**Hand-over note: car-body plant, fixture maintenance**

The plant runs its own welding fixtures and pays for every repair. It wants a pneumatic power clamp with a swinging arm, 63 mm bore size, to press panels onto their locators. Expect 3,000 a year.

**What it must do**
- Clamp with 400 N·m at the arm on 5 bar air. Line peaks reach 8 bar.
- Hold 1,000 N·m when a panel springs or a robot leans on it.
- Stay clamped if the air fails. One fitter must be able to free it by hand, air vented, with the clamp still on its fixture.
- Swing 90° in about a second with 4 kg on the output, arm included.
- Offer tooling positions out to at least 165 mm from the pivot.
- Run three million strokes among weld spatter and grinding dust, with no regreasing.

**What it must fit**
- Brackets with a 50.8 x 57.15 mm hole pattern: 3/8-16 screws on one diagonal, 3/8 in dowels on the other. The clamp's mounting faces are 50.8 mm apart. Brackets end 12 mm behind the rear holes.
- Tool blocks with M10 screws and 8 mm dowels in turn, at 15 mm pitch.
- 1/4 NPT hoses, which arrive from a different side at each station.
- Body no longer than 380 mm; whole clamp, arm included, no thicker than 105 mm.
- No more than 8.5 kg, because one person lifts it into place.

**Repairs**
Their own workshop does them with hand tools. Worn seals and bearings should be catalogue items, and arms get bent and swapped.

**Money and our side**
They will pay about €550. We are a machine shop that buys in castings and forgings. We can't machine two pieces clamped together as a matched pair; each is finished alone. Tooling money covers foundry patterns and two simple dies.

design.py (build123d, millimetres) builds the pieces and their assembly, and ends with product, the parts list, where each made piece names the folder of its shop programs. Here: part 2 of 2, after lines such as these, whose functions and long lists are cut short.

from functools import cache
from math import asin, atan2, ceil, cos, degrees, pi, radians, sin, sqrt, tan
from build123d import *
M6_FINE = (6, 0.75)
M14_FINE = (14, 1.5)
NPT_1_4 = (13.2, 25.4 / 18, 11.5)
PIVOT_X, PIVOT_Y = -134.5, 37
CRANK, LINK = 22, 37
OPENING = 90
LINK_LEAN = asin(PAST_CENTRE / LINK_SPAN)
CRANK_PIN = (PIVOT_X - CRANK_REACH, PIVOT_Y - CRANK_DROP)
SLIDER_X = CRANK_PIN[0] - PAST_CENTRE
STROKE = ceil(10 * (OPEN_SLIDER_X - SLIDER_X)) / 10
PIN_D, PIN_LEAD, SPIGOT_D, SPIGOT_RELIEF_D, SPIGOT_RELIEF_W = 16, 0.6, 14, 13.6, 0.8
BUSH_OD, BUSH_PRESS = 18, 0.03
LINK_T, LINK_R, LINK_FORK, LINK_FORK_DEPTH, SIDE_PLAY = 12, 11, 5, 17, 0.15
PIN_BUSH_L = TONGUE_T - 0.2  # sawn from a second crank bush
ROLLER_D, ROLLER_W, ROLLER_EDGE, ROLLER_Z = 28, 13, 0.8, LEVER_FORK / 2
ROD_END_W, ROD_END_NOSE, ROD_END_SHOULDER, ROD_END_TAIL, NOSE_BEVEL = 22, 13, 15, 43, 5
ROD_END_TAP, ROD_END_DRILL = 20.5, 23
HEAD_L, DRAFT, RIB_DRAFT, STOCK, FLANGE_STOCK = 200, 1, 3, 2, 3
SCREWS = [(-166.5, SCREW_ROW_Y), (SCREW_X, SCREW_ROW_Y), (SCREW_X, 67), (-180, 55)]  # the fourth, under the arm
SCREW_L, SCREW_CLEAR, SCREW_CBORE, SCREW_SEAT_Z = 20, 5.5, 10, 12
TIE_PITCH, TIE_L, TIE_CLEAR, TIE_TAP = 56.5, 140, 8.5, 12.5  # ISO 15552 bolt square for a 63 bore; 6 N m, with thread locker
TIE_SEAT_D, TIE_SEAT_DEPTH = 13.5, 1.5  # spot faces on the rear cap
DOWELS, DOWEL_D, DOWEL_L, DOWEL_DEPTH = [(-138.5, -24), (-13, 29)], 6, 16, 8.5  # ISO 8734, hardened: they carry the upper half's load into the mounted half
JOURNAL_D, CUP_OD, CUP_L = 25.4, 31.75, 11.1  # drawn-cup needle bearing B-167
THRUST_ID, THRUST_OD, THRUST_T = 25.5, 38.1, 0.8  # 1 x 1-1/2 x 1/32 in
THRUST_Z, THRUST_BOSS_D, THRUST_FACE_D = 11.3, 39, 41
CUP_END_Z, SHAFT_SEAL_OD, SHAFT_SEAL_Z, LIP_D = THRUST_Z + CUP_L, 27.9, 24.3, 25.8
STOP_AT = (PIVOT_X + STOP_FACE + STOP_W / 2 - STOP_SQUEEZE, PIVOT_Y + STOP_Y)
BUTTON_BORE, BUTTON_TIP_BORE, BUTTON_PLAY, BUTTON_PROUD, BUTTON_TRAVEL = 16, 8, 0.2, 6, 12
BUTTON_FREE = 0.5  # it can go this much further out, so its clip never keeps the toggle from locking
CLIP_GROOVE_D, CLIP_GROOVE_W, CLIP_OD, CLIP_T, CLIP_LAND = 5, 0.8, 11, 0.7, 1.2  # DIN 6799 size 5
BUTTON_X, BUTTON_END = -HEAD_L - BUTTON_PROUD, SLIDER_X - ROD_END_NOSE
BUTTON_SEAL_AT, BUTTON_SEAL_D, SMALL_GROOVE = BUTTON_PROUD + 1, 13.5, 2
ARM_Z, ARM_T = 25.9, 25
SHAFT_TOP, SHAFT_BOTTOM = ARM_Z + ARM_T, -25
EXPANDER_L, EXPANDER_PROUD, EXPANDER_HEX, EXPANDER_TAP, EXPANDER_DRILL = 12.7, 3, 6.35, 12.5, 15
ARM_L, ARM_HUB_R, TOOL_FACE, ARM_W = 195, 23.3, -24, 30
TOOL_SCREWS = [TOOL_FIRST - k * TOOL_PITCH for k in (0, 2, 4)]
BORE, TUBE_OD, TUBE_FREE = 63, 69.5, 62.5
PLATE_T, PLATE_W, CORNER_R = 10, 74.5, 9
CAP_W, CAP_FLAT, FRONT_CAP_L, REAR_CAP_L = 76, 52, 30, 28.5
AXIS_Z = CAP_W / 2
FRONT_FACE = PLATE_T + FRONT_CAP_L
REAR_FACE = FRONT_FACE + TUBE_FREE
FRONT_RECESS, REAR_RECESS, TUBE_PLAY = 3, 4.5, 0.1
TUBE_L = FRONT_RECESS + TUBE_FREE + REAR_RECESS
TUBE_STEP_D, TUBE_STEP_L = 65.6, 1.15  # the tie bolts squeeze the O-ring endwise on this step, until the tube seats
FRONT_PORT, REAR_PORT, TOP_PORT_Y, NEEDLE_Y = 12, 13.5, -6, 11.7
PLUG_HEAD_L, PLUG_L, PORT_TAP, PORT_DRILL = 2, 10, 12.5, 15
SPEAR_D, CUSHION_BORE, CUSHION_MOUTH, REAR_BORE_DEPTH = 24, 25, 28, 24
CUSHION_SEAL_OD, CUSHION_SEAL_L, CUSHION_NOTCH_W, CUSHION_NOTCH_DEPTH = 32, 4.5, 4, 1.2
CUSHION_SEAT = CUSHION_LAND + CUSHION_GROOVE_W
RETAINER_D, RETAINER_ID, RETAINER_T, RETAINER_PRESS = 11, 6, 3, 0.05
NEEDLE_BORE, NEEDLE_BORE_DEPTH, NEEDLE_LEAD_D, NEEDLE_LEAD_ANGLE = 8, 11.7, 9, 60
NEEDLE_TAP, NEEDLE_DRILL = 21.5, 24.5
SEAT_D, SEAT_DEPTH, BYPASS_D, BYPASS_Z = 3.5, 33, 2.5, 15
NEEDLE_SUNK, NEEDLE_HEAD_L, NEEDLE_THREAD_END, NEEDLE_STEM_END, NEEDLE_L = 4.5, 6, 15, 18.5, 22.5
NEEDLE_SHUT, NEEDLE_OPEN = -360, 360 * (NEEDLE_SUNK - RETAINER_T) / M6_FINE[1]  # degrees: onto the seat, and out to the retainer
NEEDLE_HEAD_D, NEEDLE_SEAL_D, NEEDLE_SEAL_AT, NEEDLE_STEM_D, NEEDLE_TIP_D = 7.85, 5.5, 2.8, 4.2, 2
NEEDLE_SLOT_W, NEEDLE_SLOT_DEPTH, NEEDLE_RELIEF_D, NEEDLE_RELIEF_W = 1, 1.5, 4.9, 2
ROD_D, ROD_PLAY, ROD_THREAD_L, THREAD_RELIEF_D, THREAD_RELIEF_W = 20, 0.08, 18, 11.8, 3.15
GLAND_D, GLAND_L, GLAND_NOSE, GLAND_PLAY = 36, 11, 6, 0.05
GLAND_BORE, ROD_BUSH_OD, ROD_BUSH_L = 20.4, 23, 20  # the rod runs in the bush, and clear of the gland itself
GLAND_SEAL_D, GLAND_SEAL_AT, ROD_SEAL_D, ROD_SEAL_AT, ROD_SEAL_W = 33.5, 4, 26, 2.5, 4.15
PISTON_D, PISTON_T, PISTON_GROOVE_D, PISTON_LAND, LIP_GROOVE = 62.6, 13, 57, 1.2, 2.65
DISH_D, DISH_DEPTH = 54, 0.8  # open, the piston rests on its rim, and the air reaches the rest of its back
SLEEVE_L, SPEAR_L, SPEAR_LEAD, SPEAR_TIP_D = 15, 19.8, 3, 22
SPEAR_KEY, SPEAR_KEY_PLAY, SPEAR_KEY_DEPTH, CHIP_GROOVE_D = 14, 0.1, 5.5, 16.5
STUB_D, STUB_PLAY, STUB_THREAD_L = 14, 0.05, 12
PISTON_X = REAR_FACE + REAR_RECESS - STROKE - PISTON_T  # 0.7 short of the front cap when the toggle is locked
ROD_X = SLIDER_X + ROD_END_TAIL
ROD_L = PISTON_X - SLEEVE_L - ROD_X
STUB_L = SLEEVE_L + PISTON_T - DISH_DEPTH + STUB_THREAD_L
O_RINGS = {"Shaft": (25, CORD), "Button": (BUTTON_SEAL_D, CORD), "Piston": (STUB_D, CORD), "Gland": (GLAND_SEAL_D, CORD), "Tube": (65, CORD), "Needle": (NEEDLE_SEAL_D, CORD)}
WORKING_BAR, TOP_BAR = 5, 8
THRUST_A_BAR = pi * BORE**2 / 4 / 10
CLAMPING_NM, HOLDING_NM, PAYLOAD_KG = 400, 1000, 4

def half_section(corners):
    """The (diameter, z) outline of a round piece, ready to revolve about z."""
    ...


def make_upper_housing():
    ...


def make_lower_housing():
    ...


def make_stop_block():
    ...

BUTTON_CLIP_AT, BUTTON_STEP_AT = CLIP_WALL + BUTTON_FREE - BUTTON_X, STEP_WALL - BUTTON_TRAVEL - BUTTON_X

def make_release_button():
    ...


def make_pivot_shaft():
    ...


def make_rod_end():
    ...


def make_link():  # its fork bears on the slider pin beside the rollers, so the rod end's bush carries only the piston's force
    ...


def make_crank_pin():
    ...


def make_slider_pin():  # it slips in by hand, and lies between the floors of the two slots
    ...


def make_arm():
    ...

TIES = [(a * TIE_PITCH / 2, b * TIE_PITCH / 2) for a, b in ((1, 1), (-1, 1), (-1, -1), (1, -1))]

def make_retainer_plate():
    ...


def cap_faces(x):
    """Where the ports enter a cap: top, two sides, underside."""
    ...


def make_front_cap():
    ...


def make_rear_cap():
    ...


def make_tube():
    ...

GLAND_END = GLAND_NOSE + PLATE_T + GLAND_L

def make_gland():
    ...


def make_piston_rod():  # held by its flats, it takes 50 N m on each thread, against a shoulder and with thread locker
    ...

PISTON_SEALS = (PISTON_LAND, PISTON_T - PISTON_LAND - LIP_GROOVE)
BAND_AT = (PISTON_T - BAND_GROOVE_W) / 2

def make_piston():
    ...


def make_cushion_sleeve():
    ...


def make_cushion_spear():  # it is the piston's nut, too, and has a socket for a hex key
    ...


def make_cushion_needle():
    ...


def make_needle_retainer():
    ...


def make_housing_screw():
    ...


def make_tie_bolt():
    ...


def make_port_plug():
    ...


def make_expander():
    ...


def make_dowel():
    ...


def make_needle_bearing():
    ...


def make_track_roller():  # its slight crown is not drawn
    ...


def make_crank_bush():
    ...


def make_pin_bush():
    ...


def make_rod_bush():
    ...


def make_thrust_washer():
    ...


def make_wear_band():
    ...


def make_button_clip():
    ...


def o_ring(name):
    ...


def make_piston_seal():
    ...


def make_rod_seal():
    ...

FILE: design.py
def make_cushion_seal():
    """Its flat back lies at z = 0; its one lip and its notched rim point toward the piston."""
    inside, outside, length = SPEAR_D, CUSHION_SEAL_OD, CUSHION_SEAL_L
    with BuildPart() as seal:
        revolve(half_section([(inside + 0.4, 0), (outside, 0), (outside, length), (outside - 3, length), (outside - 4, length / 2), (inside + 2.4, length / 2),
                              (inside + 1.2, length - 0.6), (inside - 1, length - 1.2)]), Axis.Z)
        with Locations((0, 0, length)):
            with PolarLocations(outside / 2, 6):
                Box(CUSHION_NOTCH_W + 1, CUSHION_NOTCH_W, 2 * CUSHION_NOTCH_DEPTH, mode=Mode.SUBTRACT)
    return seal.part


# ---------------------------------------------------------------- assembly

if __name__ == "__main__":
    mid = Location((0, 0, AXIS_Z))
    pivot = mid * Pos(PIVOT_X, PIVOT_Y)
    crank_pin, slider = mid * Pos(*CRANK_PIN), mid * Pos(SLIDER_X, 0)
    link_line = slider * Rot(0, 0, 90 - degrees(LINK_LEAN))
    both_sides = (Rot(0, 0, 0), Rot(180, 0, 0))
    port_x = (FRONT_FACE - FRONT_PORT, REAR_FACE + REAR_PORT)
    tube_x, gland_x = FRONT_FACE - FRONT_RECESS, -GLAND_NOSE
    needles = [mid * Pos(x, NEEDLE_Y, CAP_W / 2) for x in port_x]

    def on_rod_line(x, flipped=False):
        return mid * Location(Plane.YZ.offset(x)) * Rot(180 * flipped, 0, 0)

    bearing, washer, dowel = make_needle_bearing(), make_thrust_washer(), make_dowel()
    screw, tie_bolt, plug, needle, retainer = make_housing_screw(), make_tie_bolt(), make_port_plug(), make_cushion_needle(), make_needle_retainer()
    piston_seal, cushion_seal, roller = make_piston_seal(), make_cushion_seal(), make_track_roller()

    assembly = Compound(children=[
        mid * make_lower_housing(),  # Lower housing-1
        mid * make_upper_housing(),  # Upper housing-1
        *[mid * Pos(x, y, -DOWEL_DEPTH) * dowel for x, y in DOWELS],  # Dowel
        *[mid * Pos(x, y, SCREW_SEAT_Z) * screw for x, y in SCREWS],  # Housing screw
        *[pivot * side * Pos(0, 0, THRUST_Z) * bearing for side in both_sides],  # Needle bearing
        *[pivot * side * Pos(0, 0, THRUST_Z - THRUST_T) * washer for side in both_sides],  # Thrust washer
        *[pivot * side * Pos(0, 0, (CUP_END_Z + SHAFT_SEAL_Z) / 2) * o_ring("Shaft") for side in both_sides],  # Shaft O-ring
        mid * Pos(*STOP_AT) * make_stop_block(),  # Stop block-1
        on_rod_line(BUTTON_X) * make_release_button(),  # Release button-1
        on_rod_line(BUTTON_X + BUTTON_SEAL_AT + SMALL_GROOVE / 2) * o_ring("Button"),  # Button O-ring-1
        on_rod_line(BUTTON_X + BUTTON_CLIP_AT) * make_button_clip(),  # Button clip-1
        pivot * make_pivot_shaft(),  # Pivot shaft-1
        pivot * Pos(0, 0, ARM_Z) * make_arm(),  # Arm-1
        pivot * Pos(0, 0, SHAFT_TOP + EXPANDER_PROUD) * make_expander(),  # Expander-1
        *[slider * side * Pos(0, 0, ROLLER_Z) * roller for side in both_sides],  # Track roller
        link_line * make_link(),  # Link-1
        link_line * Pos(LINK, 0) * make_crank_bush(),  # Crank bush-1
        crank_pin * make_crank_pin(),  # Crank pin-1
        slider * make_slider_pin(),  # Slider pin-1
        slider * make_rod_end(),  # Rod end-1
        slider * make_pin_bush(),  # Pin bush-1
        on_rod_line(ROD_X) * make_piston_rod(),  # Piston rod-1
        on_rod_line(PISTON_X - SLEEVE_L) * make_cushion_sleeve(),  # Cushion sleeve-1
        on_rod_line(PISTON_X) * make_piston(),  # Piston-1
        on_rod_line(PISTON_X + SMALL_GROOVE / 2) * o_ring("Piston"),  # Piston O-ring-1
        on_rod_line(PISTON_X + PISTON_T - DISH_DEPTH) * make_cushion_spear(),  # Cushion spear-1
        on_rod_line(PISTON_X + PISTON_SEALS[0] + LIP_GROOVE, True) * piston_seal,  # Piston seal-1
        on_rod_line(PISTON_X + PISTON_SEALS[1]) * piston_seal,  # Piston seal-2
        on_rod_line(PISTON_X + BAND_AT + 0.05) * make_wear_band(),  # Wear band-1
        on_rod_line(0) * make_retainer_plate(),  # Retainer plate-1
        on_rod_line(gland_x) * make_gland(),  # Gland-1
        on_rod_line(gland_x + GLAND_END - ROD_BUSH_L / 2) * make_rod_bush(),  # Rod bush-1
        on_rod_line(gland_x + ROD_SEAL_AT) * make_rod_seal(),  # Rod seal-1
        on_rod_line(PLATE_T + GLAND_SEAL_AT + SMALL_GROOVE / 2) * o_ring("Gland"),  # Gland O-ring-1
        mid * Pos(FRONT_FACE, 0) * make_front_cap(),  # Front cap-1
        mid * Pos(REAR_FACE, 0) * make_rear_cap(),  # Rear cap-1
        on_rod_line(tube_x - CUSHION_SEAT) * cushion_seal,  # Cushion seal-1
        on_rod_line(tube_x + TUBE_L + CUSHION_SEAT, True) * cushion_seal,  # Cushion seal-2
        on_rod_line(tube_x) * make_tube(),  # Tube-1
        *[on_rod_line(tube_x + z) * o_ring("Tube") for z in (TUBE_STEP_L / 2, TUBE_L - TUBE_STEP_L / 2)],  # Tube O-ring
        *[on_rod_line(REAR_FACE + REAR_CAP_L - TIE_SEAT_DEPTH) * Pos(y, z) * tie_bolt for y, z in TIES],  # Tie bolt
        *[mid * Location(cap_faces(x)[face]) * plug for x in port_x for face in ("top", "near", "far")],  # Port plug
        *[at * Pos(0, 0, -NEEDLE_SUNK) * needle for at in needles],  # Cushion needle
        *[at * Pos(0, 0, -NEEDLE_SUNK - NEEDLE_SEAL_AT - SMALL_GROOVE / 2) * o_ring("Needle") for at in needles],  # Needle O-ring
        *[at * Pos(0, 0, -RETAINER_T) * retainer for at in needles],  # Needle retainer
    ])

    def thread(size, start, end, male=False):
        return {"male": male, "d": size[0], "pitch": size[1], "from": start, "to": end}

    def made(folder, material, finish, *threads):
        return {"folder": folder, "material": material, "finish": finish, **({"threads": list(threads)} if threads else {})}

    def copies(name, *numbers):
        return [f"{name}-{n}" for n in numbers]

    def step(names, way, travel):
        return {"put": [names] if isinstance(names, str) else names, "from": way, "travel": travel}

    UP, DOWN, REAR, FRONT, FAR, NEAR = [0, 0, 1], [0, 0, -1], [1, 0, 0], [-1, 0, 0], [0, 1, 0], [0, -1, 0]

    CAPS = ((1, "front"), (2, "rear"))

    def cap_steps(name, n, tube_side):
        return [{"put": [name]}, step(f"Cushion seal-{n}", tube_side, 20),
                {"group": f"needle {n}", "steps": [{"put": [f"Cushion needle-{n}"]}, step(f"Needle O-ring-{n}", UP, 10)]}, step(f"@needle {n}", UP, 30),
                step(f"Needle retainer-{n}", UP, 10), *[step(f"Port plug-{3 * n - 2 + k}", way, 15) for k, way in enumerate((UP, NEAR, FAR))]]

    product = {
        "name": "Pneumatic power clamp, 63 mm bore",
        "yearly": 3000,
        "pieces": {
            "Lower housing": made("lower_housing", "alloy steel 42CrMo4", "#3a383b blackened steel"),
            "Upper housing": made("upper_housing", "alloy steel 42CrMo4", "#3a383b blackened steel"),
            "Stop block": made("stop_block", "case-hardening steel 16MnCr5", "steel"),
            "Release button": made("release_button", "steel C45", "blackened steel"),
            "Pivot shaft": made("pivot_shaft", "case-hardening steel 16MnCr5", "blackened steel"),
            "Arm": made("arm", "alloy steel 42CrMo4", "#756a5a steel"),
            "Link": made("link", "alloy steel 42CrMo4", "steel"),
            "Crank pin": made("crank_pin", "bearing steel 100Cr6", "steel"),
            "Slider pin": made("slider_pin", "bearing steel 100Cr6", "steel"),
            "Rod end": made("rod_end", "alloy steel 42CrMo4", "steel", thread(M14_FINE, [ROD_END_TAIL, 0, 0], [ROD_END_TAIL - ROD_END_TAP, 0, 0])),
            "Piston rod": made("piston_rod", "steel C45", "chrome", thread(M14_FINE, [0, 0, -ROD_THREAD_L], [0, 0, -THREAD_RELIEF_W], True),
                               thread(M14_FINE, [0, 0, ROD_L + STUB_L - STUB_THREAD_L], [0, 0, ROD_L + STUB_L], True)),
            "Cushion sleeve": made("cushion_sleeve", "aluminium 6061-T6", "aluminium"),
            "Piston": made("piston", "aluminium 6061-T6", "aluminium"),
            "Cushion spear": made("cushion_spear", "steel C45", "zinc steel", thread(M14_FINE, [0, 0, 0], [0, 0, SPEAR_L - SPEAR_KEY_DEPTH - SMALL_GROOVE])),
            "Retainer plate": made("retainer_plate", "aluminium 6061-T6", "#34343a anodised aluminium"),
            "Gland": made("gland", "aluminium 6061-T6", "aluminium"),
            "Front cap": made("front_cap", "aluminium 6061-T6", "#98978f aluminium", thread(M6_FINE, [-FRONT_PORT, NEEDLE_Y, CAP_W / 2 - NEEDLE_BORE_DEPTH], [-FRONT_PORT, NEEDLE_Y, CAP_W / 2 - NEEDLE_TAP])),
            "Rear cap": made("rear_cap", "aluminium 6061-T6", "#98978f aluminium", thread(M6_FINE, [REAR_PORT, NEEDLE_Y, CAP_W / 2 - NEEDLE_BORE_DEPTH], [REAR_PORT, NEEDLE_Y, CAP_W / 2 - NEEDLE_TAP])),
            "Tube": made("tube", "aluminium 6063-T6", "#34343a anodised aluminium"),
            "Cushion needle": made("cushion_needle", "brass C360", "#4a412e brass", thread(M6_FINE, [0, 0, -NEEDLE_HEAD_L - NEEDLE_RELIEF_W], [0, 0, -NEEDLE_THREAD_END], True)),
            "Needle retainer": made("needle_retainer", "aluminium 6061-T6", "aluminium"),
            "Tie bolt": {"bought": f"ISO4762 M8x{TIE_L}", "finish": "blackened steel"},
            "Dowel": {"bought": f"hardened dowel pin ISO 8734 A, {DOWEL_D} m6 x {DOWEL_L}", "material": "bearing steel 100Cr6", "finish": "steel"},
            "Housing screw": {"bought": f"ISO4762 M5x{SCREW_L}", "finish": "blackened steel"},
            "Button clip": {"bought": f"DIN6799 {CLIP_GROOVE_D}"},
            "Expander": {"bought": "hardened hex socket taper screw 1/4-18 NPT", "material": "alloy steel 42CrMo4", "finish": "blackened steel",
                         "threads": [thread(NPT_1_4, [0, 0, 0], [0, 0, -EXPANDER_L], True)]},
            "Port plug": {"bought": "flanged hex socket sealing plug 1/4-18 NPT, with sealant", "material": "steel C45", "finish": "#66645c steel",
                          "threads": [thread(NPT_1_4, [0, 0, -PLUG_HEAD_L], [0, 0, -PLUG_L], True)]},
            "Needle bearing": {"bought": f"full-complement drawn-cup needle roller bearing B-167, {JOURNAL_D} x {CUP_OD} x {CUP_L}", "material": "bearing steel 100Cr6", "finish": "steel", "grams": 21},
            "Track roller": {"bought": f"crowned full-complement needle track roller bearing, no inner ring, {PIN_D} x {ROLLER_D} x {ROLLER_W}, 23 kN static",
                             "material": "bearing steel 100Cr6", "finish": "steel", "grams": 39},
            "Crank bush": {"bought": f"steel-backed PTFE-fabric plain bearing bush {PIN_D} x {BUSH_OD} x {LINK_T}, 180 MPa moving, 350 MPa static", "material": "mild steel S235", "finish": "steel"},
            "Pin bush": {"bought": f"steel-backed PTFE-fabric plain bearing bush {PIN_D} x {BUSH_OD} x {LINK_T}, sawn to {PIN_BUSH_L:.1f} long", "material": "mild steel S235", "finish": "steel"},
            "Rod bush": {"bought": f"steel-backed PTFE plain bearing bush {ROD_D} x {ROD_BUSH_OD} x {ROD_BUSH_L}", "material": "mild steel S235", "finish": "steel"},
            "Thrust washer": {"bought": f"oil-impregnated bronze thrust bearing washer {THRUST_ID} x {THRUST_OD} x {THRUST_T}", "material": "phosphor bronze", "finish": "bronze"},
            "Wear band": {"bought": "split piston guide ring 63 x 60 x 3", "material": "acetal (POM)", "finish": "#6b5a45 plastic", "flexible": True},
            "Piston seal": {"bought": "pneumatic U-cup piston seal 63 x 57 x 2.4, NBR", "material": "rubber NBR", "finish": "black rubber"},
            "Rod seal": {"bought": "pneumatic rod seal with wiper 20 x 26 x 3.9, polyurethane", "material": "TPU", "finish": "#2c6e49 rubber"},
            "Cushion seal": {"bought": f"floating pneumatic cushion seal with check notches {SPEAR_D} x {CUSHION_SEAL_OD} x {CUSHION_SEAL_L}, polyurethane", "material": "TPU", "finish": "#2c6e49 rubber"},
            **{f"{name} O-ring": {"bought": f"ORING {bore}x{cord}", "material": "rubber NBR"} for name, (bore, cord) in O_RINGS.items()},
        },
        "bodies": {
            "frame": ["Lower housing-1"],
            "piston": ["Piston-1", "Piston rod-1", "Rod end-1", "Cushion sleeve-1", "Cushion spear-1", "Piston O-ring-1", "Wear band-1", *copies("Piston seal", 1, 2), "Pin bush-1"],
            "upper roller": ["Track roller-1"],
            "lower roller": ["Track roller-2"],
            "link": ["Link-1", "Crank bush-1", "Slider pin-1"],
            "arm": ["Pivot shaft-1", "Arm-1", "Expander-1", "Crank pin-1"],
            "button": ["Release button-1", "Button O-ring-1", "Button clip-1"],
            **{f"{end} needle": [f"Cushion needle-{n}", f"Needle O-ring-{n}"] for n, end in CAPS},
        },
        "joins": [
            *[[dowel_copy, "Lower housing-1", "press"] for dowel_copy in copies("Dowel", 1, 2)],
            ["Needle bearing-1", "Upper housing-1", "press"], ["Needle bearing-2", "Lower housing-1", "press"],
            ["Stop block-1", "Lower housing-1", "press"], ["Crank pin-1", "Pivot shaft-1", "press"],
            ["Crank bush-1", "Link-1", "press"], ["Pin bush-1", "Rod end-1", "press"], ["Rod bush-1", "Gland-1", "press"],
            ["Needle retainer-1", "Front cap-1", "press"], ["Needle retainer-2", "Rear cap-1", "press"],
            ["Pivot shaft-1", "Arm-1", "clamp"],  # it clamps from inside: the taper screw spreads the slit octagon, which is drawn slack
        ],
        "joints": [
            {"name": "stroke", "type": "slide", "on": "frame", "moves": "piston", "at": [SLIDER_X, 0, AXIS_Z], "axis": REAR, "range": [0, STROKE]},
            {"name": "toggle", "type": "hinge", "on": "piston", "moves": "link", "at": [SLIDER_X, 0, AXIS_Z], "axis": UP},
            # At dead centre the arm stands 0.01 degrees beyond its locked place, which the range allows for.
            {"name": "swing", "type": "hinge", "on": "frame", "moves": "arm", "at": [PIVOT_X, PIVOT_Y, AXIS_Z], "axis": UP, "range": [-0.1, OPENING + 0.5]},
            {"name": "release", "type": "slide", "on": "frame", "moves": "button", "at": [-HEAD_L, 0, AXIS_Z], "axis": REAR, "range": [-BUTTON_FREE, BUTTON_TRAVEL],
             "after": {"stroke": BUTTON_TRAVEL},  # in use the button is struck and drives the vented piston back, and closing pushes it out again
             "holds_by": ["Button O-ring-1", "Lower housing-1"]},
            *[{"name": f"{half} roll", "type": "hinge", "on": "link", "moves": f"{half} roller", "at": [SLIDER_X, 0, AXIS_Z], "axis": UP} for half in ("upper", "lower")],
            *[{"name": f"{end} cushion", "type": "screw", "on": "frame", "moves": f"{end} needle", "at": [port_x[n - 1], NEEDLE_Y, CAP_W], "axis": UP, "pitch": M6_FINE[1],
               "range": [NEEDLE_SHUT, NEEDLE_OPEN], "holds_by": [f"Needle O-ring-{n}", f"{end.title()} cap-1"]} for n, end in CAPS],
        ],
        "loops": [{"between": ["link", "arm"], "at": [*CRANK_PIN, AXIS_Z], "axis": UP}],
        "stops": [
            {"joint": "stroke", "at": 0, "between": ["Track roller-2", "Lower housing-1"]},
            {"joint": "stroke", "at": STROKE, "between": ["Piston-1", "Rear cap-1"]},
            {"joint": "swing", "at": 0, "between": ["Pivot shaft-1", "Stop block-1"]},
            {"joint": "release", "at": -BUTTON_FREE, "between": ["Button clip-1", "Lower housing-1"]},
            {"joint": "release", "at": BUTTON_TRAVEL, "between": ["Release button-1", "Lower housing-1"]},
            *[{"joint": f"{end} cushion", "at": at, "between": [f"Cushion needle-{n}", other]}
              for n, end in CAPS for at, other in ((NEEDLE_SHUT, f"{end.title()} cap-1"), (NEEDLE_OPEN, f"Needle retainer-{n}"))],
        ],
        # Supply: line air at 3 to 8 bar, through a regulator locked at 5 bar and the fixture's 5/2 valve; the peak allows for a regulator that fails. The rear port closes the clamp; the front port opens it, with a tenth less force. Nothing is electric.
        "drives": [{"joint": "stroke", "by": ["Tube-1", "Piston-1"], "rated": round(WORKING_BAR * THRUST_A_BAR), "peak": round(TOP_BAR * THRUST_A_BAR), "speed": round(STROKE), "brake": False}],
        "tools": [{"on": "Arm-1", "at": [PIVOT_X + TOOL_FACE, PIVOT_Y + TOOL_SCREWS[1], AXIS_Z + ARM_Z + ARM_T / 2], "payload_kg": PAYLOAD_KG}],
        "order": [
            {"put": ["Lower housing-1"]}, step("Shaft O-ring-2", UP, 30), step("Needle bearing-2", UP, 30), step("Thrust washer-2", UP, 20),
            step(copies("Dowel", 1, 2), UP, 15), step("Stop block-1", UP, 20),
            step("Track roller-2", UP, 25),  # the track and the slot's front end locate it
            {"group": "linkage", "steps": [
                {"put": ["Pivot shaft-1"]}, {"group": "link", "steps": [{"put": ["Link-1"]}, step("Crank bush-1", UP, 15)]},
                step("@link", FRONT, 30), step("Crank pin-1", DOWN, 40)]},
            step("@linkage", UP, 40),
            # Both of the rod's threads are tightened on the bench, and the rod goes into the open head with the front cap on it.
            {"group": "rod unit", "steps": [
                {"put": ["Piston rod-1"]}, step("Cushion sleeve-1", REAR, 45),
                {"group": "piston", "steps": [{"put": ["Piston-1"]}, step("Piston O-ring-1", FRONT, 8), {"put": ["Wear band-1"], "in_place": "opened"},
                                              step("Piston seal-1", FRONT, 10), step("Piston seal-2", REAR, 10)]},
                step("@piston", REAR, 32), step("Cushion spear-1", REAR, 18),
                {"group": "front cap", "steps": cap_steps("Front cap-1", 1, REAR)}, step("@front cap", FRONT, 185),
                {"group": "gland", "steps": [{"put": ["Gland-1"]}, step("Rod bush-1", REAR, 30), step("Rod seal-1", FRONT, 12), step("Gland O-ring-1", REAR, 12)]}, step("@gland", FRONT, 165),
                step("Retainer plate-1", FRONT, 150),
                {"group": "rod end", "steps": [{"put": ["Rod end-1"]}, step("Pin bush-1", UP, 15)]}, step("@rod end", FRONT, 25)]},
            {"put": ["@rod unit"], "path": [[30, 0, 0], [0, 0, 80]]},
            step("Slider pin-1", UP, 45),
            {"group": "button", "steps": [{"put": ["Release button-1"]}, step("Button O-ring-1", FRONT, 12), step("Button clip-1", NEAR, 15)]},
            step("@button", UP, 20), step("Track roller-1", UP, 15), step("Thrust washer-1", UP, 45),
            {"group": "upper half", "steps": [{"put": ["Upper housing-1"]}, step("Shaft O-ring-1", DOWN, 30), step("Needle bearing-1", DOWN, 30)]},
            # Flange sealant on the split face keeps the grease in, and the screws have thread locker; neither is drawn
            step("@upper half", UP, 60), step(copies("Housing screw", 1, 2, 3, 4), UP, 30),
            {"group": "tube", "steps": [{"put": ["Tube-1"]}, step("Tube O-ring-1", FRONT, 6), step("Tube O-ring-2", REAR, 6)]}, step("@tube", REAR, 40),
            {"group": "rear cap", "steps": cap_steps("Rear cap-1", 2, FRONT)}, step("@rear cap", REAR, 15),
            step(copies("Tie bolt", 1, 2, 3, 4), REAR, 145), step("Arm-1", UP, 30), step("Expander-1", UP, 15),
        ],
        "show": [
            {"move": {"stroke": STROKE}, "seconds": 1.3}, {"move": {"stroke": 0}, "seconds": 1.3},
            {"move": {"stroke": BUTTON_TRAVEL, "release": BUTTON_TRAVEL}, "seconds": 0.6}, {"move": {"stroke": STROKE}, "seconds": 1.2},
            {"move": {"stroke": BUTTON_TRAVEL}, "seconds": 1.2}, {"move": {"stroke": 0, "release": 0}, "seconds": 0.5},
        ],
        "stands": False,
        "mounted": ["Lower housing-1"],
        "spec": {
            "grams": 7340,
            "size": [340, None, None],
            "mates": [["Front cap-1", "1/4 NPT"], ["Rear cap-1", "1/4 NPT"], ["Upper housing-1", "3/8-16"], ["Lower housing-1", "3/8-16"]],
            "loads": [{"joint": "swing", "newton_metres": HOLDING_NM}, {"in": "Tube-1", "bar": TOP_BAR}],
            # This torque comes only in the last degree of closing, as the link reaches centre, not through the whole travel
            "work": [{"drive": "stroke", "by": "fluid", "out": "swing", "travel": OPENING, "newtons": 1000 * CLAMPING_NM, "rated": round(WORKING_BAR * THRUST_A_BAR)}],
            "flows": [{"of": "air", "bar": TOP_BAR, "in": [x, 0, 2], "out": [FRONT_FACE + TUBE_FREE / 2, 0, AXIS_Z + BORE / 3], "open": {"stroke": fed}, "shut": {"stroke": STROKE - fed},
                       "bore": BYPASS_D} for x, fed in zip(port_x, (STROKE, 0))],
        },
    }
